**Hand-over after the visit: screw cap recapper for 96 tubes**

The customer is a young sample-storage company. Its users open and close racks of sample tubes by hand, and their wrists suffer. It wants a benchtop recapper that takes the screw caps off one rack, keeps them, and puts each back on its own tube.

- 60 a year, the first with users this year. It is a premium instrument, but no money may be tied up ahead of sales.
- Rack: ANSI/SLAS 1-2004, 85.48 × 127.76 mm, 8 × 12 tubes at 9 mm, 0.4 kg full, often only partly filled. It keeps its tubes from turning.
- Caps: 8.4 mm across, tops 52 mm above the rack's underside. The ribbed socket is 5.5 mm wide and 7.5 mm deep, tapering 2° a side. They need four turns and break loose at up to 0.12 N m. Close them to 0.06 to 0.10 N m.
- Shorter tubes, in lower racks with cap tops down to 25 mm, must work too.
- From start to an open rack on offer: 20 s.
- A hand or gripper must be able to lift the rack straight up.
- At rest at most 280 mm wide, 700 deep and 550 high, without the mains plug. Two people carry it: 45 kg at most.
- 115 to 230 V, 350 W.
- Rooms of 10 to 30 °C. Held caps drip, and users wipe everything with 70 % alcohol daily.
- IEC 61010-1. Whatever moves within reach of fingers pushes with 50 N at most, or stops when a hand comes in. A tube left hanging on its cap must be noticed.

The maker is an instrument builder with machining, sheet metal, welding and assembly. Its suppliers cover castings, mouldings, extrusions, printed parts, gears, springs, heat treatment, finishing and circuit boards.

The designer's answer:

## Twenty seconds for 96 caps

Four turns at 43 rpm take 5.6 s. Row by row, twelve rows would need 67 s for turning alone. So all 96 caps turn at once, on spindles 9 mm apart, and each cap stays on its own bit until it goes back.

Breaking loose asks for 96 × 0.12 = 11.5 N m at the caps, closing for 96 × 0.08 = 7.7 N m. A sprung bit presses with about 2.4 N when seated, 230 N for the field. I design for 300 N, and check the drawer at 384 N, when every bit stands on a rib at its full 4 N.

## The rack comes out, the head stays in

A fixed nest under a rising head is simpler, but hands would reach in under 96 bits and no gripper could lift the rack straight up. A drawer with 270 mm of travel brings the rack's rear edge 13 mm clear of the front. It is 550 mm long, so when it is out it still reaches back to y = 280 mm and catches drips from the held caps.

The drawer rides on one size 15 rail with two carriages. The nest lies 207 mm ahead of the saddle's middle. At 384 N the drawer sees 384 × 137 mm = 52.6 N m at the edge of its solid pad, or 23 MPa. The front carriage takes about 1,000 N of its 4.61 kN.

A stepper of 0.42 N m on a 6.4 mm pulley radius could pull 66 N. At the 1.5 A that the supply allows for, it would still pull 58 N. Its driver is therefore trimmed to about 1 A, for 30 N in use and 40 N at most, because fingers can reach the drawer.

## Two screws in line with the push

One screw behind the field would tilt the head under load. With the screw 95 mm back, 300 N gives 28.5 N m, and carriages 56 mm apart would take about 510 N a pair. Two 12 × 4 ball screws at x = ±84 mm stand level with the middle of the field, so in normal work the rails only guide. Both hang in paired angular contact bearings, their lower ends free.

One stepper drives both by belts at 2:1, 2 mm a motor turn. Its full 1.2 N m would give 3,770 N before losses. With the current turned down I count on 900 N, against at most 384 N from the bits' springs going down and 81 N of weight going up. Ball screws run back, so the motor has a spring brake.

## All caps must turn the same way

Spindle gears that mesh with each other would turn half the caps the wrong way. Ninety-six small motors would each have to fit within 9 mm. Instead, 24 pinions each stand amid four spindles. Every pinion is one piece with a 20-tooth wheel above it, and eight idlers and one drive pinion link the wheels.

A spindle turns 16/20 × 12/19 = 0.505 times per gearbox turn. Opening therefore needs 11.5 × 0.505 = 5.8 N m before friction. With friction of 0.15 in every bearing I estimate 12.7 N m, and 8.5 N m for closing. A 150 W brushless motor with a 35:1 gearbox gives 13 N m, 18 at peak.

At 18 N m each of the drive pinion's four meshes carries 18 / 0.0056 / 4 = 800 N. On teeth 13 mm wide of module 0.7 that is 800 / (13 × 0.7 × 0.3) = 290 MPa, so these gears are case-hardened 16MnCr5. Their flanks see about 1,500 MPa, near the limit of such a case, so their life must be worked out.

## A torque limit in every spindle

A current limit on the motor fails with part-filled racks, since ten tubes would share the torque meant for 96. So each spindle has a wrap spring between gear and shaft. It winds tight when opening and slips when closing. With 0.9 mm wire wound 0.21 mm under its drum, the slip torque is 2EIδ/D² = 2 × 6,630 × 0.21 / 5.87² = 81 N mm. Each clutch is gauged to 0.07 to 0.09 N m. Opening has no limit for a single cap: one that is jammed can draw far more than its share. That stays open: opening needs a limit too, and none is drawn yet.

## Holding a cap and letting go

The bit's star has the socket's 2° taper. The head goes 1 mm further than the seat, and the bit's spring wedges it in. I estimate a grip of 1.1 to 1.6 N a cap. The bits can float 7 mm, so one that lands on ribs waits until it turns into place.

A perforated plate then holds the caps down while the bits are drawn out. That takes 96 × 1.6 + 20 N of return spring = 174 N. Three linear steppers give 300 N. The rear one has a full ampere and the front pair shares one, which puts the push within about 6 mm of the field's middle.

## Hands, hanging tubes and wiring

A safety light curtain behind the front gate drops two relays that cut lift, spindles and stripper. The drawer must pass the curtain, so it keeps its power and relies on its low force. The latching front button cuts every drive, and so does drawing back the upper cover. There is no separate emergency stop.

Two light beams watch rows 9 and 12, and a scanner measures each row that passes. A tube hanging in another row is found only as the drawer leaves, when it stalls the drawer or leaves a gap under the scanner.

The nest takes a rack either way round, and a turned one would get its caps on the wrong tubes. So on every way in the scanner also looks for the rack's cut corner. The controller keeps the head up if there is none, or if it has changed ends since the rack was opened. The cut is 4 mm deep, eight times the 0.5 mm that the scanner can tell. Racks without one need a stick-on mark 2 mm high at one end, which isn't in the parts list yet.

Rails, screws, bearings, belts, motors, sensors, screen and the 24 V supply are bought. Supply and motion board sit on a tray over the drawer's rear. The head's cables leave through a notch in the bulkhead and hang in a loop down to a clip.

## Sixty a year without hard tools

The frame is milled 6061 plate. A steel base plate alone would add about 8 kg and pass 45 kg. The spindles run in an acetal block whose 96 bearing holes are reamed in one set-up, with a brass plate below. Spindle gears, shafts and bits are hardened 420 stainless.

Moulds would cost money and months, so hood, decks and base front are sintered in nylon. The upper surround is too large for smaller powder beds and is printed from PETG filament. All are filled and painted. The large flat covers are folded from 1.52 mm steel. The guard is PETG sheet, milled to shape and bent hot.

## Building and opening it

Rail, drawer and the drawer's drive go on the base first, then the uprights and side frames. The head is built aside and slides in from the rear before bulkhead and bridge close the frame. It is run to the top, where the screws are stiffest, and only then are nuts and side plates tightened. For service the covers are unscrewed at the rear and below, and slide back off their pegs.

## Check against the brief

- **Size:** met. 251 wide, 599 deep from button to fan filter, 460 high.
- **Mass:** met, 38 kg.
- **Rack fit and lift-out:** lift-out met, 13 mm clear. Fit not shown: the largest rack the standard allows has 0.07 mm of play across the bare nest, which paint or a warm rack can take up. The nest must be widened and kept free of paint.
- **Shorter tubes:** met. Caps at 25 mm need 53.5 mm of the 58 mm down-stroke.
- **Own tube:** each cap stays on its bit and returns to its tube, and the head stays up over a rack that comes back turned round. How surely the scanner finds the cut corner or the mark is to be tested on the customer's own racks.
- **20 s:** 13.5 s at full speeds without ramps, 15.7 s with the shortest tubes; to be tested.
- **Breaking loose:** an estimated 12.7 of 13 N m, with only the motor's peak in reserve; to be tested. A higher gearbox ratio, paid for in seconds, must be worked out.
- **Closing torque:** met when gauged. 0.01 mm of wear shifts it by 5 %, so life is to be tested.
- **Power:** the supply takes 115 to 230 V. I estimate 11.6 A with everything running, 278 W. That stays under 350 W if the supply is at least 80 % efficient. At the spindle motor's peak, 3 A more, the output alone is 350 W, so the limit is missed. The servo's current must be capped lower. Peaks are to be tested.
- **10 to 30 °C:** acetal and metal shift by 90 × 10⁻⁶ × 58.7 × 10 = 0.05 mm at the corner spindles, which have 0.06 mm of play a side. The pinions' feet have only 0.02 mm for nearly the same shift, so their bores must be opened or the tilt in their bushes worked out; to be tested.
- **Drips:** the long drawer catches them once the rack is out. While the open rack passes under the held caps, a drop could fall into another tube; to be tested. If one does, a catch plate must be added under the caps.
- **Alcohol:** bent acrylic can craze, so the guard is PETG, which stands alcohol better but scratches sooner. Guard and paint are to be tested.
- **50 N, IEC 61010-1, hanging tubes:** to be tested. The stripper plate starts 84 mm behind the curtain; whether the head stops before a hand gets there is to be calculated first.
- **First units this year:** no tools to wait for; bought parts' delivery is to be tested.
- **Cost:** not costed.

design.py (build123d, millimetres) builds the pieces and their assembly, and ends with product, the parts list, where each made piece names the folder of its shop programs. Its other words: bodies: what moves as one, the first standing still; joins: how the copies of a body hold; joints: a tree, each at 0 in the pose drawn; after: joints that move first; stops: copies that meet at the end of a range; couples: gears, screws, belts and cables; springs: their two ends; cables: drawn only; order: each copy with the way it comes from, and how far; show: about six seconds of the product at work; comes_out: pulls right out; yearly: how many are made in a year; spec: the ratings, loads, sizes and flows of such a product; drives: what moves each axis; tools: tool points with their payload; unit: two parts of one bought reducer or screw. Part 1 of 4:

FILE: design.py
"""Benchtop screw cap recapper for one rack of 96 tubes.

A drawer carries the rack under the head. Two ball screws lower the head, one motor turns its 96 bits through a field
of gears and 96 wrap-spring clutches, and three linear actuators push a stripper plate that takes the caps off the bits.
x runs across, y from the front face to the rear, z up from the bench.
"""
import functools
import math

from build123d import *


# ---- Housing
WIDTH, DEPTH, HEIGHT = 251, 590, 460
SIDE = WIDTH / 2
CORNER = 28  # radius of the two front corners
GAP = 1  # joint between two covers
WALL, BLEND, GAP_R = 3, 1.2, 2  # shaped covers: their wall, their rounded rims, and the corners beside the drawer
SHEET, BEND_R = 1.52, 1.5  # folded covers: 16 gauge
FOLD = SHEET + BEND_R
EDGE_BREAK = 0.3  # on the cut edges of covers and rear panel
FLANGE, REAR_FLANGE, SEAM_FLANGE = 20, 25, 9  # under the base, behind the rear panel, along the seam
COVER_IN = SIDE - SHEET
SKIRT_Z, BAND_Z, DECK_Z = 15.5, 72, 98  # lower edge of the covers; underside and top of the lower dark band
FRONT_Y = 41  # the base front ends here
SEAM_Z, SEAM = 174, 2.5  # joint between the lower and upper covers
LINTEL_Z, BROW_Z, BAND_FALL = 283.5, 308, 8  # underside and top of the upper dark band, and its slope along the sides
BEVEL, BEVEL_REAR = 5, 10  # round the window
WINDOW_Y, WINDOW_R = 194, 10
SURROUND_Y, SURROUND_IN = 250, 114.5  # rear edge and inner face of the dark C
SOFFIT_Y = 72
HOOD_Z, HOOD_LEAN, HOOD_EDGE, HOOD_RIM = 309.5, 17, 2.5, 2
HOOD_SEAM, SEAM_LEAN = (48, 304.5), 19  # foot (y, z) and lean of the joint behind the hood
ROOF_FALL = 4
OPENING_W, OPENING_H, SCREEN_S = 180, 124, 77.5  # the screen's opening, and its middle up the hood's face
LIT = (154, 90)
GLASS, SCREEN_BODY = (190, 134, 3), (168, 108, 12)
STRAP_X, STRAP_S, STRAP_W, STRAP_T = 103, 42, 14, 3.04
PAD_W, PAD_T, PAD_SQUEEZE = 12, 3, 1  # foam between straps and screen
HOOD_SCREWS = [(-106, 22), (-50, 17), (50, 17), (106, 22)]
GUARD_IN, GUARD_T, GROOVE, GROOVE_PLAY = 6, 3, 3, 0.3
GATE_W, GATE_Z, GATE_R = 124, 160, 6  # the rack's way through the guard
CURTAIN_Y, SCANNER_Y = 40, 59  # two bars look down behind the gate: a light curtain, and a scanner for the height of every row that passes
CURTAIN_D, CURTAIN_SLOT, CURTAIN_EAR, CURTAIN_X = 16, (116, 4), 3, 70  # of both bars
CURTAIN_SCREWS = [(x, y) for y in (CURTAIN_Y, SCANNER_Y) for x in (-CURTAIN_X, CURTAIN_X)]
BUTTON_X, BUTTON_Z, BUTTON_D = 81, 43, 22
FOOT_D, FEET = 43, [(x, y) for y in (40, 545) for x in (-80, 80)]
FRONT_SCREWS = [(-97, 16), (-25, 14), (55, 14)]
PILLAR = (92, 85)  # under each deck
DECK_TABS, BROW_TABS = [(264, 92), (264, 120)], [(264, 240), (127, 310)]  # (y, z) of the screws behind the covers
LOWER_PEGS, UPPER_PEGS = [(266, 162.5)], [(70, 310), (266, 200)]  # (y, z) of the pegs that hook the covers to the frame's tabs
PEG_D, PEG_HEAD, PEG_NECK, PEG_L, PEG_PLAY, PEG_SLOT = 6, 10, 4.8, 7.5, 0.3, 7
PEG_FOOT, PEG_FOOT_T = 8, 1.2  # the flange that a peg is welded by
SKIRT_X, SKIRT_SCREWS = 112, [70, 180, 400, 520]
REAR_X, REAR_LOW, REAR_HIGH = 108, [45, 155], [195, 300, 400]
REAR_Y = DEPTH - 2 * SHEET  # inner face of the rear panel

# ---- Frame
BASE_Z, PLATE, BASE_INSET, NOSE_INSET = 14, 12, 8, 3.5
BASE_NOTCHES, NOTCH_R, REBATE_Y, REBATE_R = [(-100, -72), (-6, 6)], 3.2, 34, 10  # two notches in the plate's lower front edge, from x to x
FLOOR_Z = BASE_Z + PLATE
FRAME_IN = 101
FRAME_OUT = FRAME_IN + PLATE
UPRIGHT_Y, FRAME_Y, ARM_Z, ARM_TOP = 203, 330, 204, 225
LEG_Y, LEG_BACK, REAR_LEG = 102, 136, 256
BEAM_ROWS, BEAM_Z = (9, 12), 146  # the light beams between the uprights run along these rows of tubes, counted from the front
GUARD_SWITCH, SWITCH_X, MAGNET = (310, 218), 116, (6, 3)  # reed switch; its magnet leaves with the upper cover
UPRIGHT_SCREWS, UPRIGHT_DOWELS = [216, 266, 316], [241, 291]  # y
ARM_SCREWS, ARM_DOWELS = [214, 245], [229]  # y
BULKHEAD_Y, BULKHEAD_Z = 278, 100
NOTCH_X, NOTCH_Z, WAY_X, WAY_Z = 50, 255, 25, 192  # its notches for the head's cables and for the rear actuator
BULKHEAD_LOW, BULKHEAD_HIGH = [115, 185], [235, 290, 350]  # z of its screws
TRIM_Y, TRIM_TOP, TRIM_T = 110, 280, 0.61
TRIM_SCREWS, PORTS = [(122, 243), (186, 215)], [(128, 249), (128, 224), (170, 215)]  # (y, z)
BRIDGE_Z, BRIDGE_END = 372, 368
BRIDGE_SCREWS, BRIDGE_DOWELS = [126, 268, 318], [300]  # y
DOWEL_D, DOWEL_PRESS, DOWEL_SLIP = 4, 3.98, 4.02
SENSOR_D, SENSOR_PITCH, SENSOR_L, SENSOR_GAP = 5, 0.5, 25, 0.5  # M5 x 0.5; targets slide past the sensors; each is set by its thread and locked
BUFFER_D, BUFFER_H = 10, 8

# ---- Drawer
FIELD_Y = 193  # middle of the spindle field and of the rack
DRAWER_W, DRAWER_L, DRAWER_Z, DRAWER_SKIN, DRAWER_TRAVEL = 120, 550, 72.5, 5, 270
RACK, RACK_R = (85.48, 127.76, 29), 3.2  # ANSI/SLAS 1-2004 footprint
NEST, NEST_DEPTH, NEST_LEAD = (85.8, 128.1), 8, 1  # centres that footprint, which drops in by its weight
NEST_LAND, NEST_EASE = 12.7, 0.4  # the standard holds a rack to 0.25 only so far from its corners; between them the walls stand back
NEST_RELIEF, RELIEF_IN = 7, 2.2  # room for corners of any radius
SADDLE_Y, SADDLE_L, SADDLE_W, SADDLE_BLOCKS = 400, 140, 54, 98
SADDLE_SCREWS = (43, 50)
LEDGE_X, LEDGE_L, CLAMP_X, CLAMP_T = 47, 30, 41.5, 3.04
DRAWER_RAIL_Y, DRAWER_RAIL_PINS = 265, (85, 445)  # the rail is pushed against two pins
BELT_X, BELT_Z, IDLER_Y, DRAWER_MOTOR_Y = 33, 49, 40, 520
MOTOR_BRACKET, IDLER_BRACKET = (46, 56, 50), (38, 48, 28)  # x from, x to, length
STOP_W, STOP_T, STOP_H, STOP_BUFFER = 32, 14, 39, (0, 57)
HOME_X, HOME_Y = 55, 410  # bracket of the drawer's home sensor

# ---- Lift
LIFT_DOWN, LIFT_UP = 58, 12
SCREW_X, SCREW_D, LEAD, SCREW_END = 84, 12, 4, 167
BEARING, BEARING_SPLIT, BEARING_RECESS = (10, 26, 8), 18, 2  # 7000, in pairs
HOUSING_D, HOUSING_LIP, HOUSING_BORE, HOUSING_PCD = 46, 3, 21, 36
HOUSING_GAP = 0.6  # a housing stops short of the bridge, so that its lip clamps the outer rings in the recess
NUT_D, NUT_FLANGE, NUT_FLAT, NUT_T, NUT_L, NUT_HOLES = 24, 40, 30, 10, 40, 22.6  # ball nut
LIFT_RAIL_Y, LIFT_RAIL_Z, LIFT_BLOCKS = 109, 291, (286, 342)
LIFT_RAIL_PINS, NUT_FLOAT = (291, 361), 0.5  # z of the pins that a rail is pushed against; a nut finds its own place in the head plate
LIFT_MOTOR_Y, LIFT_MOTOR_HOLES, LIFT_MOTOR_PILOT, TENSION = 334.7, 47.14, 38.1, 4  # for belts of 140 teeth
LIFT_STOP_X, LIFT_STOP_SCREWS, TOP_BUFFER_Y, LIFT_HOME = 28, 38, 128, (-58, 276)

# ---- Head; y is measured from the middle of the spindle field
GRID, COLUMNS, ROWS = 9, 8, 12  # ANSI/SLAS 4-2004 well positions
HEAD_Z, HEAD_T, HEAD_FRONT, HEAD_REAR, HEAD_X = 260, 10, -113, 82, 83.5
CHEEK_T, CHEEK_TOP, CHEEK_SCREWS = 7.5, 352, [96.5, 145, 157]
SHIM_T = 0.46  # between cheek and head plate; one gauge thinner or thicker is taken if the gap measures so
BLOCK_Z, BLOCK_T, BLOCK_W, BLOCK_L = 210, 25, 114, 138
BAR_W, BAR_SCREWS = 10, 124
RETAINER, RETAINER_SCREWS = (88, 110, 4.5), [(x, y) for x in (-40, 40) for y in (-45, -15, 15, 45)]
RETAINER_DOWELS, RETAINER_PLAY, COLLAR_ROOM = [(-40, 0), (40, 0)], 0.3, (72.6, 108.6)
STRIPPER_Z, STRIPPER_T, STRIPPER_TRAVEL = 174, 6, 10
ROD_D, RODS, POST_D = 5, (69, 119), 7.5
YOKE_Z, YOKE_T, YOKE_REAR, YOKE_BORE = 332, 8, 68, 68
ACTUATOR_X, ACTUATOR_Y, ACTUATOR_D, ACTUATOR_HOLES = 56, -92, 42, 34
REAR_ACTUATOR_Y = 80  # it balances the front pair, so that the push passes through the middle of the field
SPRING_POST, RETURN_SPRING = (14, 22, 8), (11, 1, 14, 62)  # foot, its height, guide; outside, wire, coils, free length
MAST, MAST_X, MAST_Y, MAST_SCREWS, MAST_CLIP, MAST_SENSORS = (24, 8, 74), 46, 77, 12, 50, [(40, 338), (40, 324)]
CASE, CASE_ROOM, CASE_SCREWS = (90, 112, 23), (72, 107, 15.4), (81, 80)
MOUNT, MOUNT_ROOM, MOUNT_SCREWS, MOUNT_GRIP = (118, 56, 51), (94, 43), (106, 40), 21
MOUNT_DOWEL_Y, GUIDE_L, GUIDE_OUT = 10, 24, 14  # the dowels of case and mount stand out so far that they lead before journals and teeth meet
GEARBOX_PILOT, GEARBOX_PCD, GEARBOX_SHAFT = 32, 40, 12
KEY_W, KEY_L, KEY_OUT = 4, 16, 1.5  # DIN 6885 key of the gearbox's shaft

# ---- Gears: module, teeth, profile shift. A spindle turns 0.505 times for a turn of the gearbox;
# teeth and bushes are greased. At a friction of 0.15 in every bearing, 96 caps ask 8.5 N m of it when they are closed and 12.7 N m when they break loose
WHEEL, IDLER = (0.7, 20, 0), (0.7, 16, 0.12)
PINION, SPINDLE_GEAR = (0.4, 12, 0.35), (0.4, 19, 0)
BACKLASH = 0.02
CARBURISED, GEAR_HRC = 0.12, 60  # drive pinion, idlers and pinion shafts are carburised: the drive pinion's four meshes pass 580 N each at the rated torque
WHEEL_Z, WHEEL_W, TOOTH_LEAD = 271.1, 13, 0.5  # the teeth's ends are chamfered, so that a gear drops into mesh
GEAR_Z, GEAR_W, PINION_TOP = 236.5, 10.5, 253
PLAY = 0.04  # comes off a shaft that runs in a reamed hole or a bush
WARM_PLAY = 0.12  # where acetal and metal guide one shaft: they may grow apart from 5 to 35 C

# ---- One spindle
DRUM_D, PILOT_D, JOURNAL_D, COLLAR_D, COLLAR_T = 5, 2.5, 7, 8.5, 1.5
# The clutch spring is hard music wire, close wound and right-handed, and runs in grease: opening winds it tight, closing unwinds it until it slips
# on the shaft's hard drum at 0.08 N m. It grips the gear's hub harder, and stays on that. 0.01 more or less grip changes the torque by 5 %.
CLUTCH_WIRE, CLUTCH_COILS, CLUTCH_Z, HUB_GRIP, DRUM_GRIP = 0.9, 9, 216.1, 0.23, 0.21  # the grips: hub and drum over the free spring's bore
CLUTCH_L = (CLUTCH_COILS + 1) * CLUTCH_WIRE
CLUTCH_GAP = 0.1  # drum and hub end square and so close that the coil which crosses their joint can't sink into it
CLUTCH_ROOM = 0.15  # over the spring: the ceiling of its well keeps spring and gear down, and that joint shut
STEM_D, STEM_PLAY, STEM_END, SEAT_Z = 4, 0.12, 182, 209.5  # the play lets a bit slide freely and find its cap
TIP_Z, TIP_D, TIP_L, BIT_D, BIT_L, BIT_FLOAT = 162, 3.8, 7.5, 6.8, 32, 7  # a bit that lands on a cap's ribs can float for the whole stroke
NOSE_L, GRIP_D, GRIP_L, GRIP_TAPER = 2, 5.3, 4, 2  # behind its nose the star tapers 2 degrees a side, which locks itself in a cap's socket, wet or dry
BIT_DEPTH, BIT_PRESS = 5.5, 1  # it seats at this depth, and the head goes on so far: the spring wedges it in, and it holds its cap with 1.1 to 1.6 N
FLUTES, FLUTE_D, FLUTE_AT, FLUTE_L = 6, 2.381, 3, 7  # cut by a 3/32 inch end mill
PIN_D, PIN_L, PIN_Z = 2, 6, 185
BIT_SPRING = (6.4, 0.5, 10, 23.5)  # outside, wire, coils, free length: 2.1 to 4 N

# ---- Electrics
TRAY_X, TRAY_Y, TRAY_Z, TRAY_POSTS = 120, (336, 572), 106, [(x, y) for x in (-108, 108) for y in (346, 562)]
SUPPLY_AT, SUPPLY, SUPPLY_HOLES = (-41, 446), (115, 215, 30), (50, 150)
BOARD_AT, BOARD, BOARD_HOLES, BOARD_LIFT = (68, 454), (92, 190, 2), (82, 180), 10
PLUGS = {"supply": (-22, 88), "servo power": (22, 88), "drawer motor": (-33, 2), "rear actuator": (-11, 2), "front actuators": (11, 2), "lift motor": (33, 2),  # on the board
         "drawer encoder": (36, -14), "lift encoder": (36, -26), "servo signals": (36, -38), "fan": (-37, -55), "brake": (-39, -14),
         "stripper up": (-36, -76), "stripper down": (-21.5, -76), "drawer home": (-7, -76), "lift home": (7, -76), "front beam": (21.5, -76), "rear beam": (36, -76),
         "front lamp": (-31, -88), "rear lamp": (-21, -88), "guard": (-11, -88), "button": (0, -88), "screen": (14, -88), "curtain": (29, -88)}
DRIVE, DRIVE_Z, DRIVE_SCREWS = (115, 76, 24), 150, 106
FAN_AT, FAN, FAN_HOLES = (0, 330), (80, 25), 71.5
FILTER, FILTER_CUP = (84, 2), (82, 8)  # the fan blows in through a filter: its flange and thickness, its cup and height
INLET_AT, LAN_AT, EARTH_AT, BOND_AT = (-60, 185), (60, 215), (-15, 185), (-10, 240)
FLOOR_EARTH, LOWER_EARTH, UPPER_EARTH = (-60, 560), (530, 150), (480, 300)  # (x, y) on the base plate, (y, z) in the covers
PANEL_SCREWS = [(x, 21) for x in (-60, 0, 60)]


# ==== Features that many pieces share

PITCH = {2.5: 0.45, 3: 0.5, 4: 0.7, 5: 0.8, 6: 1, 8: 1.25}
CLEAR = {3: 3.4, 4: 4.5, 5: 5.5, 6: 6.6}
SINK = {3: 6.5, 4: 8, 5: 10, 6: 11}  # counterbores for cap screws
LOW = (Align.CENTER, Align.CENTER, Align.MIN)
HIGH = (Align.CENTER, Align.CENTER, Align.MAX)
UP, DOWN, LEFT, RIGHT, FRONT, BACK = (0, 0, 1), (0, 0, -1), (-1, 0, 0), (1, 0, 0), (0, -1, 0), (0, 1, 0)
SIDES = (-1, 1)


def tan(degrees):
    return math.tan(math.radians(degrees))


def polar(radius, degrees):
    return radius * math.cos(math.radians(degrees)), radius * math.sin(math.radians(degrees))


def square(w, h, x=0, y=0):
    """The corners of a rectangle about (x, y)."""
    return [(x + i * w / 2, y + j * h / 2) for j in SIDES for i in SIDES]


def mirrored(half):
    """A whole outline from its right half."""
    return half + [(-p[0], *p[1:]) for p in reversed(half)]


def facing(way, *point):
    """A place whose z axis points that way."""
    return Plane(point, x_dir=BACK if way[0] else RIGHT, z_dir=way).location


def level(z, points, way=UP):
    return [facing(way, x, y, z) for x, y in points]


def flank(x, points, way=RIGHT):
    return [facing(way, x, y, z) for y, z in points]


def wall(y, points, way=BACK):
    return [facing(way, x, y, z) for x, z in points]


def both_flanks(x, points, out=1):
    """Places on the left and on the right, facing out (1) or in (-1)."""
    return [place for s in SIDES for place in flank(s * x, points, (s * out, 0, 0))]


def outline(corners):
    """A face from corners (x, y), or (x, y, radius) where they are rounded."""
    with BuildSketch(mode=Mode.PRIVATE) as sketch:
        Polygon(*[c[:2] for c in corners], align=None)
        for c in corners:
            if len(c) > 2:
                fillet(sketch.vertices().sort_by_distance((*c[:2], 0))[0], c[2])
    face = sketch.face()
    return face if face.normal_at().Z > 0 else -face


def prism(corners, start, end, plane=Plane.XY, mode=Mode.ADD):
    """Extrudes an outline between two heights over a plane."""
    extrude(plane.offset(start) * outline(corners), amount=end - start, dir=plane.z_dir, mode=mode)


def block(xs, ys, zs, r=0, mode=Mode.ADD):
    """A block between limits, its upright edges rounded by r."""
    (x0, x1), (y0, y1) = sorted(xs), sorted(ys)
    prism([(x, y, r) if r else (x, y) for x, y in ((x0, y0), (x1, y0), (x1, y1), (x0, y1))], *sorted(zs), mode=mode)


def turned(profile, mode=Mode.ADD):
    """Revolves a profile of (diameter, z) about the z axis."""
    revolve(Plane.XZ * outline([(d / 2, z) for d, z in profile]), Axis.Z, mode=mode)


def rounds(places, d, length):
    with Locations(*places):
        Cylinder(d / 2, length, align=LOW)


def holes(places, d, depth, lead=0):
    """Holes into the face that each place lies on, with a lead-in."""
    with Locations(*places):
        Cylinder(d / 2, depth, align=HIGH, mode=Mode.SUBTRACT)
        if lead:
            Cone(d / 2, d / 2 + lead, lead, align=HIGH, mode=Mode.SUBTRACT)


def tapped(places, m, depth):
    """Blind threads; the tap drill goes three pitches deeper."""
    holes(places, m, depth)
    holes(places, round(m - PITCH[m], 1), depth + 3 * PITCH[m])


def counterbored(places, m, depth, sink):
    holes(places, CLEAR[m], depth)
    holes(places, SINK[m], sink)


def fold(start, end, inward, outward, reach):
    """A square flange on the edge start-end of a sheet's outer face. It turns inward; reach is its outside length."""
    along = Vector(end) - Vector(start)
    plane = Plane(start, x_dir=outward, z_dir=Vector(outward).cross(Vector(inward)))
    section = outline([(-1, 0), (FOLD, 0, FOLD), (FOLD, reach), (BEND_R, reach), (BEND_R, SHEET, BEND_R), (-1, SHEET)])
    extrude(plane * section, amount=along.length, dir=along.normalized())


def break_cut_edges(part, size, welded=lambda face: False):
    """Breaks a sheet's cut edges on both of its sides. Screw holes, reliefs and welded edges stay square; so does the whole blank, at a size of 0."""
    across = lambda e: abs(e.length - SHEET) < 0.001
    cuts = [f for f in part.faces() if any(map(across, f.edges())) and f.area > 2 * GAP * SHEET and not welded(f)]
    if size:
        chamfer([e for f in cuts for e in f.edges() if not across(e) and not e.is_closed], size)


# ==== Housing. Such shaped covers are usually cast in polyurethane; here they are printed, filled and painted

ROOF_Y = (HEIGHT - HOOD_Z) * tan(HOOD_LEAN)
HOOD_FACE = Plane((0, 0, HOOD_Z), x_dir=RIGHT, z_dir=(0, *polar(1, 180 - HOOD_LEAN)))  # y runs up the slope, z out of it
UP_THE_HOOD = Plane((0, 0, HOOD_Z), x_dir=RIGHT, z_dir=HOOD_FACE.y_dir)
SCREEN = HOOD_FACE.location * Pos(0, SCREEN_S, -WALL)
SCREEN_T = GLASS[2] + SCREEN_BODY[2]
STRAP_DEPTH = SCREEN_T + PAD_T - PAD_SQUEEZE
STRAP_BOSSES = [SCREEN * Pos(x, s, -STRAP_DEPTH) * Rot(180, 0, 0) for x, s in square(2 * STRAP_X, 2 * STRAP_S)]
TAB_X, TAB_T = COVER_IN - 0.5, 5  # outer face of the tabs behind the covers, and what is left under a screw
INSERT_D, INSERT_L = 5, 6  # M4 heat-set inserts


def band_z(z, y):
    """Height at y of a line of the upper band that lies at z across the front."""
    return z - max(y - CORNER, 0) * tan(BAND_FALL)


def roof_z(y):
    return HEIGHT - (y - ROOF_Y) * tan(ROOF_FALL)


def seam_y(z):
    return HOOD_SEAM[0] + (z - HOOD_SEAM[1]) * tan(SEAM_LEAN)


def plan(inset, rear):
    """The housing seen from above, drawn in by inset."""
    return mirrored([(SIDE - inset, inset, CORNER - inset), (SIDE - inset, rear)])


def window(top, rear, radius, front=CORNER):
    """The side window (y, z), grown by top above and below and by rear behind."""
    y = WINDOW_Y + rear
    knee = [(CORNER, LINTEL_Z + top)] * (front < CORNER)
    return [(front, DECK_Z - top), (y, DECK_Z - top, radius), (y, band_z(LINTEL_Z + top, y), radius), *knee, (front, LINTEL_Z + top)]


def skin_edges(part):
    """The edges that lie in the housing's front and sides."""
    return part.edges().filter_by(lambda e: e.center().Y < CORNER - 1 or abs(e.center().X) > SIDE - 0.01)


def pane(play):
    """The guard without its gate, grown by play; it reaches into a groove all round."""
    with BuildPart(mode=Mode.PRIVATE) as part:
        prism(plan(GUARD_IN - play, SURROUND_Y), BAND_Z, BROW_Z)
        prism(plan(GUARD_IN + GUARD_T + play, SURROUND_Y), BAND_Z, BROW_Z, mode=Mode.SUBTRACT)
        prism(window(GROOVE + play, GROOVE + play, WINDOW_R + GROOVE + play, 0), -SIDE, SIDE, Plane.YZ, Mode.INTERSECT)
    return part.part


@functools.cache
def surround():
    """The dark frame as one solid: deck, upper band and the two C-shaped cheeks, bevelled round the window."""
    with BuildPart(mode=Mode.PRIVATE) as nose:
        prism(plan(0, 2 * CORNER), BAND_Z, DECK_Z)
        prism(plan(0, 2 * CORNER), LINTEL_Z, BROW_Z)
        rims = nose.edges().filter_by(lambda e: e.center().Y < 2 * CORNER - 1).group_by(Axis.Z)
        chamfer([e for rim in rims for e in rim if min(abs(e.center().Z - z) for z in (DECK_Z, LINTEL_Z)) < 0.01], BEVEL)
        split(bisect_by=Plane.XZ.offset(-CORNER), keep=Keep.TOP)
    with BuildPart(mode=Mode.PRIVATE) as part:
        prism([(CORNER, BAND_Z), (SURROUND_Y, BAND_Z, CORNER), (SURROUND_Y, band_z(BROW_Z, SURROUND_Y), CORNER), (CORNER, BROW_Z)], -SIDE, SIDE, Plane.YZ)
        inner, outer = window(0, 0, WINDOW_R), window(BEVEL, BEVEL_REAR, WINDOW_R + BEVEL)
        prism(inner, -SIDE, SIDE, Plane.YZ, Mode.SUBTRACT)
        for s in SIDES:
            loft([Plane.YZ.offset(s * (SIDE - BEVEL)) * outline(inner), Plane.YZ.offset(s * SIDE) * outline(outer)], ruled=True, mode=Mode.SUBTRACT)
        add(nose.part)
        at_window = lambda p: p.Y < WINDOW_Y + BEVEL_REAR + 1 and BAND_Z + 1 < p.Z < band_z(BROW_Z, p.Y) - 1
        fillet(skin_edges(part).filter_by(lambda e: not at_window(e.center())), BLEND)
        block((-SURROUND_IN, SURROUND_IN), (SOFFIT_Y, SURROUND_Y), (DECK_Z, BROW_Z), mode=Mode.SUBTRACT)
        add(pane(GROOVE_PLAY), mode=Mode.SUBTRACT)
    return part.part


def peg_slots(s, pegs):
    """T-slots in the tabs of one side, open to the rear and relieved for the weld: a cover's pegs slide forward into them."""
    for d, start, end in ((PEG_HEAD, 0, PEG_FOOT_T + PEG_PLAY), (PEG_D, 0, PEG_NECK), (PEG_HEAD, PEG_NECK - PEG_PLAY, PEG_L + PEG_PLAY)):
        with BuildSketch(Plane.YZ.offset(s * (COVER_IN - start)), mode=Mode.PRIVATE) as slots:
            with Locations(*[(y + PEG_SLOT / 2, z) for y, z in pegs]):
                SlotCenterToCenter(PEG_SLOT, d + 2 * PEG_PLAY)
        extrude(slots.sketch, amount=end - start, dir=(-s, 0, 0), mode=Mode.SUBTRACT)


def make_upper_surround():
    with BuildPart() as part:
        add(surround())
        split(bisect_by=Plane.XY.offset(SEAM_Z + SEAM / 2), keep=Keep.TOP)
        prism(plan(SIDE - SURROUND_IN, SOFFIT_Y - WALL), LINTEL_Z + WALL, BROW_Z, mode=Mode.SUBTRACT)  # hollow over the soffit
        rounds(level(LINTEL_Z + 1, HOOD_SCREWS), 13, BROW_Z - LINTEL_Z - 1)
        for x, y in HOOD_SCREWS:  # each boss grows out of the front wall
            block((x - 8, x + 8), (SIDE - SURROUND_IN, y), (LINTEL_Z + WALL, BROW_Z))
        rounds(level(LINTEL_Z + 1, CURTAIN_SCREWS), 12, BROW_Z - LINTEL_Z - 1)  # bosses and slots for light curtain and scanner
        holes(level(BROW_Z, CURTAIN_SCREWS), INSERT_D, INSERT_L + 1.5)
        for y in (CURTAIN_Y, SCANNER_Y):
            prism(mirrored([(CURTAIN_SLOT[0] / 2, y + s * CURTAIN_SLOT[1] / 2, 1.5) for s in SIDES]), LINTEL_Z, LINTEL_Z + WALL, mode=Mode.SUBTRACT)
        add(pane(GROOVE_PLAY), mode=Mode.SUBTRACT)
        counterbored(level(LINTEL_Z, HOOD_SCREWS, DOWN), 4, BROW_Z - LINTEL_Z, BROW_Z - LINTEL_Z - 6)
        (rear_y, rear_z), (front_y, front_z), (lug_y, lug_z), (_, low) = BROW_TABS + UPPER_PEGS
        for s in SIDES:  # tabs behind the upper cover
            block((s * FRAME_OUT, s * TAB_X), (SURROUND_Y - 8, rear_y + 9), (low - 12, rear_z + 9))
            block((s * FRAME_OUT, s * TAB_X), (front_y - 12, front_y + 12), (LINTEL_Z + 2, front_z + 9))
            block((s * FRAME_OUT, s * TAB_X), (lug_y - PEG_SLOT, lug_y + PEG_SLOT), (LINTEL_Z + 2, lug_z + 9))
            peg_slots(s, UPPER_PEGS)
        counterbored(both_flanks(TAB_X, BROW_TABS), 4, TAB_X - FRAME_OUT, TAB_X - FRAME_OUT - TAB_T)
    return part.part


def make_right_deck():
    edge = DRAWER_W / 2 + GAP
    with BuildPart() as part:
        add(surround())
        prism([(edge, 0, GAP_R), (SIDE, 0), (SIDE, SURROUND_Y), (edge, SURROUND_Y)], BAND_Z, SEAM_Z - SEAM / 2, mode=Mode.INTERSECT)
        block((edge, FRAME_IN), (WINDOW_Y, BULKHEAD_Y + PLATE), (BAND_Z, DECK_Z))  # on to the bulkhead
        block((FRAME_IN - 0.5, SURROUND_IN), (UPRIGHT_Y - 0.5, BULKHEAD_Y + PLATE), (BAND_Z, DECK_Z), mode=Mode.SUBTRACT)
        for ys in ((18, PILLAR[1] - 8), (PILLAR[1] + 8, WINDOW_Y - 4)):  # hollow below
            block((edge + WALL, FRAME_OUT), ys, (BAND_Z, DECK_Z - WALL - 1), 6, Mode.SUBTRACT)
        block((edge + WALL, FRAME_IN - 0.5 - WALL), (WINDOW_Y, BULKHEAD_Y + PLATE - WALL), (BAND_Z, DECK_Z - WALL - 1), 6, Mode.SUBTRACT)
        rounds(level(FLOOR_Z, [PILLAR]), 14, BAND_Z - FLOOR_Z)
        holes(level(FLOOR_Z, [PILLAR], DOWN), INSERT_D, INSERT_L + 2)
        block((FRAME_OUT, TAB_X), (SURROUND_Y - 14, DECK_TABS[0][0] + 9), (DECK_TABS[0][1] - 9, DECK_TABS[1][1] + 9))  # tab behind the lower cover
        counterbored(flank(TAB_X, DECK_TABS), 4, TAB_X - FRAME_OUT, TAB_X - FRAME_OUT - TAB_T)
        (peg_y, peg_z), = LOWER_PEGS
        block((FRAME_OUT, TAB_X), (SURROUND_Y - 14, peg_y + PEG_SLOT), (peg_z - 9.5, peg_z + 8))  # tab for that cover's peg
        peg_slots(1, LOWER_PEGS)
        block((FRAME_OUT, SIDE - WALL), (BEAMS[0][0] - 8, SURROUND_Y), (BEAMS[0][1] - 9, BEAMS[0][1] + 9), mode=Mode.SUBTRACT)  # way for the beams' leads
    return part.part


def make_left_deck():
    return mirror(make_right_deck(), Plane.YZ)


def make_guard():
    with BuildPart() as part:
        add(pane(0))
        prism(mirrored([(GATE_W / 2, BAND_Z), (GATE_W / 2, GATE_Z, GATE_R)]), -CORNER, 0, Plane.XZ, Mode.SUBTRACT)
    return part.part


def hood_body(inset, past):
    """The hood drawn in by inset, reaching past its rear joint."""
    with BuildPart(mode=Mode.PRIVATE) as part:
        prism(plan(inset, 120), -30, 220, UP_THE_HOOD)
        prism([(0, LINTEL_Z), (200, LINTEL_Z), (200, roof_z(200) - inset), (0, roof_z(0) - inset)], -SIDE, SIDE, Plane.YZ, Mode.INTERSECT)
        roof = part.faces().sort_by(Axis.Z)[-1]
        fillet(roof.edges().sort_by(Axis.Y)[:-1], HOOD_EDGE)
        rear = seam_y(HOOD_SEAM[1]) + past
        knee = CORNER / math.cos(math.radians(HOOD_LEAN))
        foot = [(-1, HOOD_Z), (knee, HOOD_Z), (rear, HOOD_Z - (rear - knee) * tan(BAND_FALL))]
        prism([*foot, (seam_y(HEIGHT + 1) + past, HEIGHT + 1), (-1, HEIGHT + 1)], -SIDE, SIDE, Plane.YZ, Mode.INTERSECT)
    return part.part


def make_hood():
    with BuildPart() as lip:  # reaches under the upper cover
        add(hood_body(SHEET + 0.5, 8))
        prism([(-1, LINTEL_Z), (seam_y(LINTEL_Z) - 8, LINTEL_Z), (seam_y(HEIGHT) - 8, HEIGHT), (-1, HEIGHT)], -SIDE, SIDE, Plane.YZ, Mode.SUBTRACT)
        add(hood_body(WALL + 1.5, 20), mode=Mode.SUBTRACT)
    with BuildPart() as inside:
        with Locations(*STRAP_BOSSES):
            Cylinder(5.5, STRAP_DEPTH + 1, align=HIGH)
        for x, y in HOOD_SCREWS:
            block((x - 6, x + 6), (-3, y + 6), (BROW_Z, BROW_Z + 8.5), 3)
        with BuildSketch(SCREEN * Pos(0, 0, 0.5)):  # rim that places the glass
            RectangleRounded(GLASS[0] + 5, GLASS[1] + 5, 2)
            Rectangle(GLASS[0] + 0.6, GLASS[1] + 0.6, mode=Mode.SUBTRACT)
        extrude(amount=-2.5)
        prism(plan(1.5, 120), -30, 220, UP_THE_HOOD, Mode.INTERSECT)
    with BuildPart() as part:
        add(hood_body(0, 0))
        fillet(skin_edges(part).filter_by(lambda e: e.center().Z < HOOD_Z + 0.01), HOOD_RIM)
        add(hood_body(WALL, 20), mode=Mode.SUBTRACT)
        add([lip.part, inside.part])
        rims = [(OPENING_W + 2 * grow, OPENING_H + 2 * grow, 2 + grow, d) for grow, d in ((0, -1), (0, WALL - 1.5), (2.5, WALL + 1))]
        loft([SCREEN * Pos(0, 0, d) * outline([(x, y, r) for x, y in mirrored([(w / 2, -h / 2), (w / 2, h / 2)])]) for w, h, r, d in rims], ruled=True, mode=Mode.SUBTRACT)
        holes(STRAP_BOSSES + level(BROW_Z, HOOD_SCREWS, DOWN), INSERT_D, INSERT_L + 1.5)
    return part.part


def make_screen_strap():
    with BuildPart() as part:
        with BuildSketch():
            SlotCenterToCenter(2 * STRAP_X, STRAP_W)
        extrude(amount=STRAP_T)
        holes(level(STRAP_T, [(s * STRAP_X, 0) for s in SIDES]), CLEAR[4], STRAP_T)
    return part.part


def make_base_front():
    top = BAND_Z - GAP
    with BuildPart() as lugs:  # stand on the base plate
        for x, y in FRONT_SCREWS:
            block((x - 6, x + 6), (-3, y + 6), (FLOOR_Z, FLOOR_Z + 9), 3)
        prism(plan(1, FRONT_Y), FLOOR_Z, top, mode=Mode.INTERSECT)
    with BuildPart() as part:
        prism(plan(0, FRONT_Y), SKIRT_Z, top)
        chamfer(part.edges().filter_by(lambda e: e.center().Y < FRONT_Y - 1 and e.center().Z in (SKIRT_Z, top)), 1)
        prism(plan(WALL, FRONT_Y), SKIRT_Z, top - WALL, mode=Mode.SUBTRACT)
        add(lugs.part)
        holes(level(FLOOR_Z, FRONT_SCREWS, DOWN), INSERT_D, INSERT_L + 1.5)
        holes(wall(0, [(BUTTON_X, BUTTON_Z)], FRONT), BUTTON_D + 0.2, WALL)
    return part.part


def make_right_lower_cover(edge_break=EDGE_BREAK):
    front, rear, bottom, top, cheek = FRONT_Y + GAP / 2, DEPTH - FOLD, SKIRT_Z + FOLD, SEAM_Z - SEAM / 2 - FOLD, SURROUND_Y + GAP
    with BuildPart() as part:
        prism([(front, bottom), (rear, bottom), (rear, top), (cheek, top), (cheek, BAND_Z - GAP, CORNER + GAP), (front, BAND_Z - GAP)], COVER_IN, SIDE, Plane.YZ)
        fold((SIDE, front, bottom), (SIDE, rear - GAP, bottom), LEFT, DOWN, FLANGE)
        fold((SIDE, cheek, top), (SIDE, rear - GAP, top), LEFT, UP, SEAM_FLANGE)
        fold((SIDE, rear, bottom + GAP), (SIDE, rear, top - GAP), LEFT, BACK, REAR_FLANGE)
        holes(level(SKIRT_Z, [(SKIRT_X, y) for y in SKIRT_SCREWS], DOWN), 5, SHEET)
        holes(wall(DEPTH, [(REAR_X, z) for z in REAR_LOW]), 5, SHEET)
        break_cut_edges(part, edge_break)
    return part.part


def make_left_lower_cover(edge_break=EDGE_BREAK):
    return mirror(make_right_lower_cover(edge_break), Plane.YZ)


def make_right_upper_cover(edge_break=EDGE_BREAK):
    """Half of the inverted U; the halves are butt welded along the roof and dressed, as the brake's ram can't enter the whole U"""
    rear, bottom, cheek = DEPTH - FOLD, SEAM_Z + SEAM / 2 + FOLD, SURROUND_Y + GAP
    eaves = lambda y: roof_z(y) - FOLD / math.cos(math.radians(ROOF_FALL))
    foot, peak = HOOD_SEAM[0] + GAP, seam_y(roof_z(100) - FOLD) + GAP
    with BuildPart() as part:
        prism([(foot, band_z(BROW_Z + GAP, foot)), (cheek, band_z(BROW_Z + GAP, cheek), CORNER + GAP), (cheek, bottom), (rear, bottom), (rear, eaves(rear)), (peak, eaves(peak))], COVER_IN, SIDE, Plane.YZ)
        fold((SIDE, peak + 0.5, eaves(peak + 0.5)), (SIDE, rear - GAP, eaves(rear - GAP)), LEFT, (0, *polar(1, 90 - ROOF_FALL)), SIDE)
        fold((SIDE, cheek, bottom), (SIDE, rear - GAP, bottom), LEFT, DOWN, SEAM_FLANGE)
        fold((SIDE, rear, bottom + GAP), (SIDE, rear, eaves(rear) - GAP), LEFT, BACK, REAR_FLANGE)
        holes(wall(DEPTH, [(REAR_X, z) for z in REAR_HIGH]), 5, SHEET)
        break_cut_edges(part, edge_break, welded=lambda face: face.center().X < GAP)
    return part.part


def make_left_upper_cover(edge_break=EDGE_BREAK):
    return mirror(make_right_upper_cover(edge_break), Plane.YZ)


PEG = [(0, 0), (PEG_FOOT, 0), (PEG_FOOT, PEG_FOOT_T), (PEG_D, PEG_FOOT_T), (PEG_D, PEG_NECK), (PEG_HEAD - 1, PEG_NECK), (PEG_HEAD, PEG_NECK + 0.5), (PEG_HEAD, PEG_L), (0, PEG_L)]


def make_cover_peg():  # stud welded to the inside of a cover
    with BuildPart() as part:
        turned(PEG)
    return part.part


# ==== Frame: aluminium plate, milled. Side plates lie in the yz plane, from x = 0 to their thickness

FRAME_X = FRAME_IN + PLATE / 2
BRIDGE_TOP = BRIDGE_Z + PLATE
BEAMS = [(FIELD_Y + GRID * (row - (ROWS + 1) / 2), BEAM_Z) for row in BEAM_ROWS]
SKIRT_TOP, REBATE_X = SKIRT_Z + SHEET, SIDE - FLANGE - 1  # the base plate is rebated for the covers' flanges

# Miniature profile rails: length, width, height, hole pitch, counterbore depth; carriage height, gap, width, length, steel length, holes along and across, thread depth
LIFT_RAIL = dict(length=158, w=9, h=6.5, pitch=20, sink=3.5, top=10, gap=2, wide=20, long=28.9, steel=18.9, along=10, across=15, deep=3)
DRAWER_RAIL = dict(length=420, w=15, h=10, pitch=40, sink=4.5, top=16, gap=4, wide=32, long=42.1, steel=26.7, along=20, across=25, deep=4)


def rail_holes(rail, middle=0):
    count = int((rail["length"] - 10) // rail["pitch"]) + 1
    return [middle + (k - (count - 1) / 2) * rail["pitch"] for k in range(count)]


def pairs(x, ys):
    return [(s * x, y) for s in SIDES for y in ys]


SADDLE_Z = FLOOR_Z + DRAWER_RAIL["top"]
STOP_YS = (SADDLE_Y - SADDLE_L / 2 - DRAWER_TRAVEL - BUFFER_H - STOP_T / 2, SADDLE_Y + SADDLE_L / 2 + BUFFER_H + STOP_T / 2)
STOP_SCREWS = [(x, y) for y in STOP_YS for x in (-10, 10)]
MOTOR_BRACKET_SCREWS = [(sum(MOTOR_BRACKET[:2]) / 2, DRAWER_MOTOR_Y + s * 8) for s in SIDES]
IDLER_BRACKET_SCREWS = [(sum(IDLER_BRACKET[:2]) / 2, IDLER_Y + s * 8) for s in SIDES]
HOME_SHIFT = (HOME_X - IDLER_BRACKET[0], HOME_Y - IDLER_Y)
HOME_SCREWS = [(x + HOME_SHIFT[0], y + HOME_SHIFT[1]) for x, y in IDLER_BRACKET_SCREWS]
UNDER_SCREWS = STOP_SCREWS + MOTOR_BRACKET_SCREWS + HOME_SCREWS + FRONT_SCREWS + pairs(PILLAR[0], [PILLAR[1]])
UNDER_SINK, UPRIGHT_SINK = 5, 8.2
FLOOR_CLIPS = [(72, 150), (72, 310)]  # cable clips
PIN_LENGTH = 12  # of the short dowels that rails, carriages, drawer and retainer are placed by
FLOOR_PINS = [(-(DRAWER_RAIL["w"] + DOWEL_D) / 2, y) for y in DRAWER_RAIL_PINS]
FRAME_PINS = [(LIFT_RAIL_Y + (LIFT_RAIL["w"] + DOWEL_D) / 2, z) for z in LIFT_RAIL_PINS]


def make_base_plate():
    with BuildPart() as part:
        prism(mirrored([(SIDE - BASE_INSET, NOSE_INSET, CORNER - BASE_INSET), (SIDE - BASE_INSET, REAR_Y)]), BASE_Z, FLOOR_Z)
        for s in SIDES:
            block((s * REBATE_X, s * WIDTH), (REBATE_Y, DEPTH + REBATE_R), (BASE_Z, SKIRT_TOP), REBATE_R, Mode.SUBTRACT)
        for xs in BASE_NOTCHES:
            block(xs, (-NOTCH_R, BASE_INSET), (BASE_Z, SKIRT_TOP), NOTCH_R, Mode.SUBTRACT)
        holes(level(FLOOR_Z, FEET), 8, PLATE)
        holes(level(FLOOR_Z, [(0, y) for y in rail_holes(DRAWER_RAIL, DRAWER_RAIL_Y)]), 3, PLATE)
        holes(level(FLOOR_Z, pairs(SKIRT_X, SKIRT_SCREWS) + TRAY_POSTS + FLOOR_CLIPS + [FLOOR_EARTH]), 4, PLATE)
        holes(level(FLOOR_Z, square(*SADDLE_SCREWS, 0, SADDLE_Y)), SINK[5], PLATE)  # the driver reaches the drawer's screws
        holes(level(FLOOR_Z, pairs(FRAME_X, UPRIGHT_DOWELS) + FLOOR_PINS), DOWEL_PRESS, PLATE, 0.3)
        counterbored(level(BASE_Z, UNDER_SCREWS, DOWN), 4, PLATE, UNDER_SINK)
        counterbored(level(BASE_Z, pairs(FRAME_X, UPRIGHT_SCREWS), DOWN), 5, PLATE, UPRIGHT_SINK)
        for width, depth in ((CLEAR[4], PLATE), (SINK[4], UNDER_SINK)):  # the idler slides to tighten the belt
            with BuildSketch(Plane.XY.offset(BASE_Z)):
                with Locations(*IDLER_BRACKET_SCREWS):
                    SlotCenterToCenter(TENSION, width, rotation=90)
            extrude(amount=depth, mode=Mode.SUBTRACT)
        tapped(wall(REAR_Y, PANEL_SCREWS), 4, 10)
    return part.part


def make_upright():
    with BuildPart() as part:
        prism([(UPRIGHT_Y, FLOOR_Z), (FRAME_Y, FLOOR_Z), (FRAME_Y, ARM_Z), (UPRIGHT_Y, ARM_Z, 5)], 0, PLATE, Plane.YZ)
        holes(flank(PLATE, BEAMS), SENSOR_D, PLATE)
        holes(flank(PLATE, DECK_TABS), 4, PLATE)
        holes(flank(PLATE, [(BULKHEAD_Y + PLATE / 2, z) for z in BULKHEAD_LOW]), CLEAR[5], PLATE)
        for z, way, screws, dowels, fit in ((FLOOR_Z, DOWN, UPRIGHT_SCREWS, UPRIGHT_DOWELS, DOWEL_SLIP), (ARM_Z, UP, ARM_SCREWS, ARM_DOWELS, DOWEL_PRESS)):
            tapped(level(z, [(PLATE / 2, y) for y in screws], way), 5, 14)
            holes(level(z, [(PLATE / 2, y) for y in dowels], way), fit, 10, 0.3)
    return part.part


def make_side_frame():
    with BuildPart() as part:
        prism([(LEG_Y, ARM_Z, 7), (FRAME_Y, ARM_Z), (FRAME_Y, BRIDGE_Z), (REAR_LEG, BRIDGE_Z), (REAR_LEG, ARM_TOP, 6), (LEG_BACK, ARM_TOP, 6), (LEG_BACK, BRIDGE_Z), (LEG_Y, BRIDGE_Z)], 0, PLATE, Plane.YZ)
        holes(flank(PLATE, [(LIFT_RAIL_Y, z) for z in rail_holes(LIFT_RAIL, LIFT_RAIL_Z)] + TRIM_SCREWS), 3, PLATE)
        holes(flank(PLATE, BROW_TABS), 4, PLATE)
        holes(flank(PLATE, FRAME_PINS), DOWEL_PRESS, PLATE)
        holes(flank(PLATE, [GUARD_SWITCH]), SENSOR_D, PLATE)
        holes(flank(PLATE, PORTS + [(BULKHEAD_Y + PLATE / 2, z) for z in BULKHEAD_HIGH]), CLEAR[5], PLATE)
        holes(level(ARM_TOP, [(PLATE / 2, y) for y in ARM_SCREWS]), CLEAR[5], ARM_TOP - ARM_Z)
        holes(level(ARM_Z, [(PLATE / 2, y) for y in ARM_DOWELS], DOWN), DOWEL_SLIP, 10, 0.3)
        tapped(level(BRIDGE_Z, [(PLATE / 2, y) for y in BRIDGE_SCREWS]), 5, 11)
        holes(level(BRIDGE_Z, [(PLATE / 2, y) for y in BRIDGE_DOWELS]), DOWEL_PRESS, 10, 0.3)
    return part.part


def make_frame_trim():
    with BuildPart() as part:
        prism([(TRIM_Y, ARM_Z, 3), (UPRIGHT_Y + 5, ARM_Z, 2), (UPRIGHT_Y + 5, ARM_TOP, 2), (LEG_BACK, ARM_TOP, 6), (LEG_BACK, TRIM_TOP, 2), (TRIM_Y, TRIM_TOP, 2)], 0, TRIM_T, Plane.YZ)
        holes(flank(TRIM_T, TRIM_SCREWS), CLEAR[3], TRIM_T)
        holes(flank(TRIM_T, PORTS[:2]), 2.5, TRIM_T)
    return part.part


LIFT_STOP_TOP = HEAD_Z - LIFT_DOWN - BUFFER_H
LIFT_STOP_BOLTS = [(s * LIFT_STOP_SCREWS, LIFT_STOP_TOP - STOP_T / 2) for s in SIDES]
DRIVE_BOLTS = [(s * DRIVE_SCREWS / 2, DRIVE_Z) for s in SIDES]
WALL_CLIPS = [(90, 165)]  # cable clip at the foot of the head's service loop


def make_bulkhead():
    with BuildPart() as part:
        prism(mirrored([(FRAME_IN, BULKHEAD_Z), (FRAME_IN, BRIDGE_Z - 0.5), (NOTCH_X, BRIDGE_Z - 0.5, 3), (NOTCH_X, NOTCH_Z, 10), (WAY_X, NOTCH_Z, 5), (WAY_X, WAY_Z, 10)]), -PLATE, 0, Plane.XZ)
        holes(wall(PLATE, LIFT_STOP_BOLTS + DRIVE_BOLTS + WALL_CLIPS), 4, PLATE)
        holes(wall(PLATE, [LIFT_HOME]), SENSOR_D, PLATE)
        tapped(both_flanks(FRAME_IN, [(PLATE / 2, z) for z in BULKHEAD_LOW + BULKHEAD_HIGH]), 5, 11)
    return part.part


HOUSING_SCREWS = [polar(HOUSING_PCD / 2, a) for a in (45, 135, 225, 315)]
HOUSING_BOLTS = [(s * SCREW_X + x, FIELD_Y + y) for s in SIDES for x, y in HOUSING_SCREWS]
LIFT_MOTOR_BOLTS = square(LIFT_MOTOR_HOLES, LIFT_MOTOR_HOLES, 0, LIFT_MOTOR_Y)
CHEEK_X, RECESS_D = HEAD_X + CHEEK_T / 2, BEARING[1] + 0.02
BRIDGE_CLIPS, PULLEY_CLIPS = [(84, 345)], [(103, FIELD_Y + s * 30) for s in SIDES]  # cable clips; the pair holds the hood's cables off the right pulley


def make_bridge():
    with BuildPart() as part:
        prism(mirrored([(FRAME_OUT, LEG_Y, 3), (FRAME_OUT, BRIDGE_END, 10)]), 0, PLATE)
        block((-42, 42), (FIELD_Y - 42, FIELD_Y + 60), (0, PLATE), 15, Mode.SUBTRACT)  # the spindle motor rises through it
        holes(level(PLATE, pairs(SCREW_X, [FIELD_Y])), HOUSING_BORE, PLATE)
        holes(level(0, pairs(SCREW_X, [FIELD_Y]), DOWN), RECESS_D, BEARING_RECESS, 0.4)
        counterbored(level(PLATE, HOUSING_BOLTS), 4, PLATE, UNDER_SINK)
        holes(level(PLATE, pairs(FRAME_X, BRIDGE_SCREWS)), CLEAR[5], PLATE)
        holes(level(PLATE, pairs(FRAME_X, BRIDGE_DOWELS)), DOWEL_SLIP, PLATE)
        holes(level(PLATE, pairs(CHEEK_X, [TOP_BUFFER_Y]) + BRIDGE_CLIPS + PULLEY_CLIPS), 4, PLATE)
        for points, width, depth in ((LIFT_MOTOR_BOLTS, CLEAR[4], PLATE), (LIFT_MOTOR_BOLTS, SINK[4], UNDER_SINK), ([(0, LIFT_MOTOR_Y)], LIFT_MOTOR_PILOT + 0.2, PLATE)):
            with BuildSketch(Plane.XY.offset(PLATE)):  # the motor slides to tighten both belts
                with Locations(*points):
                    SlotCenterToCenter(TENSION, width, rotation=90)
            extrude(amount=-depth, mode=Mode.SUBTRACT)
    return part.part


# ==== Lift

SHOULDER_Z = BRIDGE_Z + BEARING_RECESS - 2 * BEARING[2]  # the ball screws' shoulders, under their bearings
HOUSING_H = BRIDGE_Z - HOUSING_GAP - SHOULDER_Z + HOUSING_LIP

PULLEY_Z = BRIDGE_TOP + 1
HOUSING_SEAT, SPACER_L, SPACER_BORE = BEARING[1] + 0.01, PULLEY_Z - BRIDGE_Z - BEARING_RECESS, BEARING[0] + 0.1
HOUSING = [(HOUSING_BORE, 0), (HOUSING_D - 1, 0), (HOUSING_D, 0.5), (HOUSING_D, HOUSING_H - 0.5), (HOUSING_D - 1, HOUSING_H),
           (HOUSING_SEAT + 1, HOUSING_H), (HOUSING_SEAT, HOUSING_H - 0.5), (HOUSING_SEAT, HOUSING_LIP), (HOUSING_BORE, HOUSING_LIP)]
SPACER = [(SPACER_BORE, 0), (13.4, 0), (14, 0.3), (14, SPACER_L - 0.3), (13.4, SPACER_L), (SPACER_BORE, SPACER_L)]


def make_bearing_housing():
    with BuildPart() as part:
        turned(HOUSING)
        holes(level(HOUSING_H, HOUSING_SCREWS), 4, HOUSING_H)
    return part.part


def make_pulley_spacer():
    with BuildPart() as part:
        turned(SPACER)
    return part.part


def make_lift_stop():
    with BuildPart() as part:
        block((-LIFT_STOP_SCREWS - 8, LIFT_STOP_SCREWS + 8), (-STOP_T, 0), (-STOP_T, 0))
        holes(level(0, pairs(LIFT_STOP_X, [-STOP_T / 2 - 1])), 4, STOP_T)
        counterbored(wall(-STOP_T, [(x, z - LIFT_STOP_TOP) for x, z in LIFT_STOP_BOLTS], FRONT), 4, STOP_T, UNDER_SINK)
    return part.part


CARRIAGE_BOLTS = [p for z in LIFT_BLOCKS for p in square(LIFT_RAIL["across"], LIFT_RAIL["along"], LIFT_RAIL_Y, z)]
CHEEK_BOLTS = [(y, HEAD_Z + HEAD_T / 2) for y in CHEEK_SCREWS]


def make_cheek():
    front, rear, heel = CHEEK_SCREWS[0] - 4.5, CHEEK_SCREWS[-1] + 6, HEAD_Z + HEAD_T
    with BuildPart() as part:
        prism([(front, HEAD_Z), (rear, HEAD_Z), (rear, heel + 4, 4), (TOP_BUFFER_Y + 7, CHEEK_TOP, 3), (LIFT_RAIL_Y - 11, CHEEK_TOP, 1), (LIFT_RAIL_Y - 11, heel, 3.5), (front, heel, 1)], 0, CHEEK_T, Plane.YZ)
        holes(flank(CHEEK_T, CARRIAGE_BOLTS), CLEAR[3], CHEEK_T)
        holes(flank(CHEEK_T, CHEEK_BOLTS), CLEAR[4], CHEEK_T)
    return part.part


def make_cheek_shim():
    with BuildPart() as part:
        front, rear = CHEEK_SCREWS[0] - 4.5, CHEEK_SCREWS[-1] + 4.5
        prism([(front, HEAD_Z, 1), (rear, HEAD_Z, 1), (rear, HEAD_Z + HEAD_T, 1), (front, HEAD_Z + HEAD_T, 1)], 0, SHIM_T, Plane.YZ)
        holes(flank(SHIM_T, CHEEK_BOLTS), CLEAR[4], SHIM_T)
    return part.part


# ==== Drawer

SADDLE_H = DRAWER_Z - SADDLE_Z
SADDLE_BOLTS = [p for s in SIDES for p in square(DRAWER_RAIL["across"], DRAWER_RAIL["along"], 0, s * SADDLE_BLOCKS / 2)]
SADDLE_GRIP = (8.5, 10.5)  # metal under the heads of the carriage screws and of the drawer screws
CLAMP_BOLTS = [(CLAMP_X, s * 8) for s in SIDES]
BELT_BED = 6.8
LEDGE_Z = (BELT_Z - 3.5, BELT_Z + 5.5, BELT_Z + 6.6)  # underside, bed of the belt, top: the belt is squeezed by a sixth
SADDLE_PINS = [(-(DRAWER_RAIL["wide"] + DOWEL_D) / 2, s * SADDLE_BLOCKS / 2) for s in SIDES]  # below they lie against the carriages, above they enter the drawer


def make_drawer():
    nest_z, rib = DECK_Z - NEST_DEPTH, 7
    with BuildPart() as part:
        block((-DRAWER_W / 2, DRAWER_W / 2), (0, DRAWER_L), (DRAWER_Z, DECK_Z), GAP_R)
        prism([(-1, DECK_Z - BEVEL - 1), (BEVEL + 1, DECK_Z + 1), (-1, DECK_Z + 1)], -DRAWER_W, DRAWER_W, Plane.YZ, Mode.SUBTRACT)
        with BuildSketch(Plane.XY.offset(nest_z)):
            with Locations((0, FIELD_Y)):
                Rectangle(*NEST)
                RectangleRounded(NEST[0] + 2 * NEST_EASE, NEST[1] - 2 * NEST_LAND, NEST_RELIEF / 2)
                RectangleRounded(NEST[0] - 2 * NEST_LAND, NEST[1] + 2 * NEST_EASE, NEST_RELIEF / 2)
                with GridLocations(NEST[0] - 2 * RELIEF_IN, NEST[1] - 2 * RELIEF_IN, 2, 2):
                    Circle(NEST_RELIEF / 2)
        extrude(amount=NEST_DEPTH, mode=Mode.SUBTRACT)
        chamfer(part.faces().sort_by(Axis.Z)[-1].inner_wires()[0].edges(), NEST_LEAD)  # leads the rack in
        nest, pad = (FIELD_Y - NEST[1] / 2 - rib, FIELD_Y + NEST[1] / 2 + rib), (SADDLE_Y - SADDLE_L / 2, SADDLE_Y + SADDLE_L / 2)
        for ys, roof in (((12, nest[0]), DECK_Z - DRAWER_SKIN), ((nest[0] + rib, nest[1] - rib), nest_z - DRAWER_SKIN), ((nest[1] + rib, pad[0]), DECK_Z - DRAWER_SKIN), ((pad[1], DRAWER_L - rib), DECK_Z - DRAWER_SKIN)):
            block((rib - DRAWER_W / 2, DRAWER_W / 2 - rib), ys, (DRAWER_Z, roof), 10, Mode.SUBTRACT)  # hollow below
        tapped(level(DRAWER_Z, square(*SADDLE_SCREWS, 0, SADDLE_Y), DOWN), 4, 11)
        holes(level(DRAWER_Z, [(x, SADDLE_Y + y) for x, y in SADDLE_PINS], DOWN), DOWEL_SLIP, PIN_LENGTH / 2 + 2, 0.3)
    return part.part


def make_saddle():
    low, bed, top = (z - SADDLE_Z for z in LEDGE_Z)
    with BuildPart() as part:
        w, l = SADDLE_W / 2, SADDLE_L / 2
        prism([(-w, -l, 3), (w, -l, 3), (w, -LEDGE_L / 2, 7), (LEDGE_X, -LEDGE_L / 2, 3), (LEDGE_X, LEDGE_L / 2, 3), (w, LEDGE_L / 2, 7), (w, l, 3), (-w, l, 3)], 0, SADDLE_H)
        for zs in ((0, low), (top, SADDLE_H)):
            block((w, LEDGE_X), (-l, l), zs, mode=Mode.SUBTRACT)
        block((BELT_X - BELT_BED / 2, BELT_X + BELT_BED / 2), (-l, l), (bed, top), mode=Mode.SUBTRACT)
        block((-13, 13), (-28, 28), (0, SADDLE_H), 8, Mode.SUBTRACT)
        counterbored(level(SADDLE_H, SADDLE_BOLTS), 3, SADDLE_H, SADDLE_H - SADDLE_GRIP[0])
        counterbored(level(0, square(*SADDLE_SCREWS), DOWN), 4, SADDLE_H, SADDLE_H - SADDLE_GRIP[1])
        holes(level(top, CLAMP_BOLTS), 3, top)
        holes(level(SADDLE_H, SADDLE_PINS), DOWEL_PRESS, SADDLE_H, 0.3)
    return part.part


def make_belt_clamp():
    with BuildPart() as part:
        block((SADDLE_W / 2 + 0.5, LEDGE_X), (-LEDGE_L / 2, LEDGE_L / 2), (0, CLAMP_T), 2)
        holes(level(CLAMP_T, CLAMP_BOLTS), CLEAR[3], CLAMP_T)
    return part.part


def make_drawer_stop():
    with BuildPart() as part:
        block((-STOP_W / 2, STOP_W / 2), (-STOP_T / 2, STOP_T / 2), (FLOOR_Z, FLOOR_Z + STOP_H))
        holes(wall(STOP_T / 2, [STOP_BUFFER]), 4, STOP_T)
        tapped(level(FLOOR_Z, [(x, 0) for x, _ in STOP_SCREWS[:2]], DOWN), 4, 10.5)
    return part.part


DRAWER_MOTOR_HOLES, DRAWER_MOTOR_PILOT = 31, 22  # NEMA 17
DRAWER_MOTOR_BOLTS, DRAWER_MOTOR_SEAT = square(DRAWER_MOTOR_HOLES, DRAWER_MOTOR_HOLES, DRAWER_MOTOR_Y, BELT_Z), DRAWER_MOTOR_PILOT + 0.1


def make_motor_bracket():
    x0, x1, length = MOTOR_BRACKET
    with BuildPart() as part:
        y0, y1, top = DRAWER_MOTOR_Y - length / 2, DRAWER_MOTOR_Y + length / 2, DRAWER_Z - 2
        prism([(y0, FLOOR_Z), (y1, FLOOR_Z), (y1, top, 3), (y0, top, 3)], x0, x1, Plane.YZ)
        holes(flank(x1, [(DRAWER_MOTOR_Y, BELT_Z)]), DRAWER_MOTOR_SEAT, x1 - x0, 0.4)
        counterbored(flank(x0, DRAWER_MOTOR_BOLTS, LEFT), 3, x1 - x0, 3.5)
        tapped(level(FLOOR_Z, MOTOR_BRACKET_SCREWS, DOWN), 4, 10)
    return part.part


def bracket(x, y, screws):
    """Stands on the base plate, with an M5 thread at the belt's height."""
    thick, length = IDLER_BRACKET[1] - IDLER_BRACKET[0], IDLER_BRACKET[2]
    with BuildPart() as part:
        y0, y1, top = y - length / 2, y + length / 2, BELT_Z + 10
        prism([(y0, FLOOR_Z), (y1, FLOOR_Z), (y1, top, 8), (y0, top, 8)], x, x + thick, Plane.YZ)
        holes(flank(x + thick, [(y, BELT_Z)]), 5, thick)
        tapped(level(FLOOR_Z, screws, DOWN), 4, 10.5)
    return part.part


def make_idler_bracket():  # coarse thread for the idler's screw
    return bracket(IDLER_BRACKET[0], IDLER_Y, IDLER_BRACKET_SCREWS)


def make_home_bracket():  # fine thread for the sensor
    return bracket(HOME_X, HOME_Y, HOME_SCREWS)


# ==== Head. Plates have their origin on the middle of the spindle field, round pieces on their axis

SPINDLES = [(GRID * (i - (COLUMNS - 1) / 2), GRID * (j - (ROWS - 1) / 2)) for j in range(ROWS) for i in range(COLUMNS)]
PINIONS = [(GRID * (2 * i + 1 - COLUMNS / 2), GRID * (2 * j + 1 - ROWS / 2)) for j in range(ROWS // 2) for i in range(COLUMNS // 2)]  # each amid four spindles
IDLERS = [(2 * GRID * i, 2 * GRID * j) for i, j in ((0, -1), (-1, 0), (1, 0), (0, 1), (-1, -2), (1, -2), (-1, 2), (1, 2))]  # each amid four wheels
HEAD_TOP, BLOCK_TOP = HEAD_Z + HEAD_T, BLOCK_Z + BLOCK_T
BAR_X = (BLOCK_W - BAR_W) / 2
BAR_BOLTS, BAR_DOWELS = square(2 * BAR_X, BAR_SCREWS), pairs(BAR_X, [0])
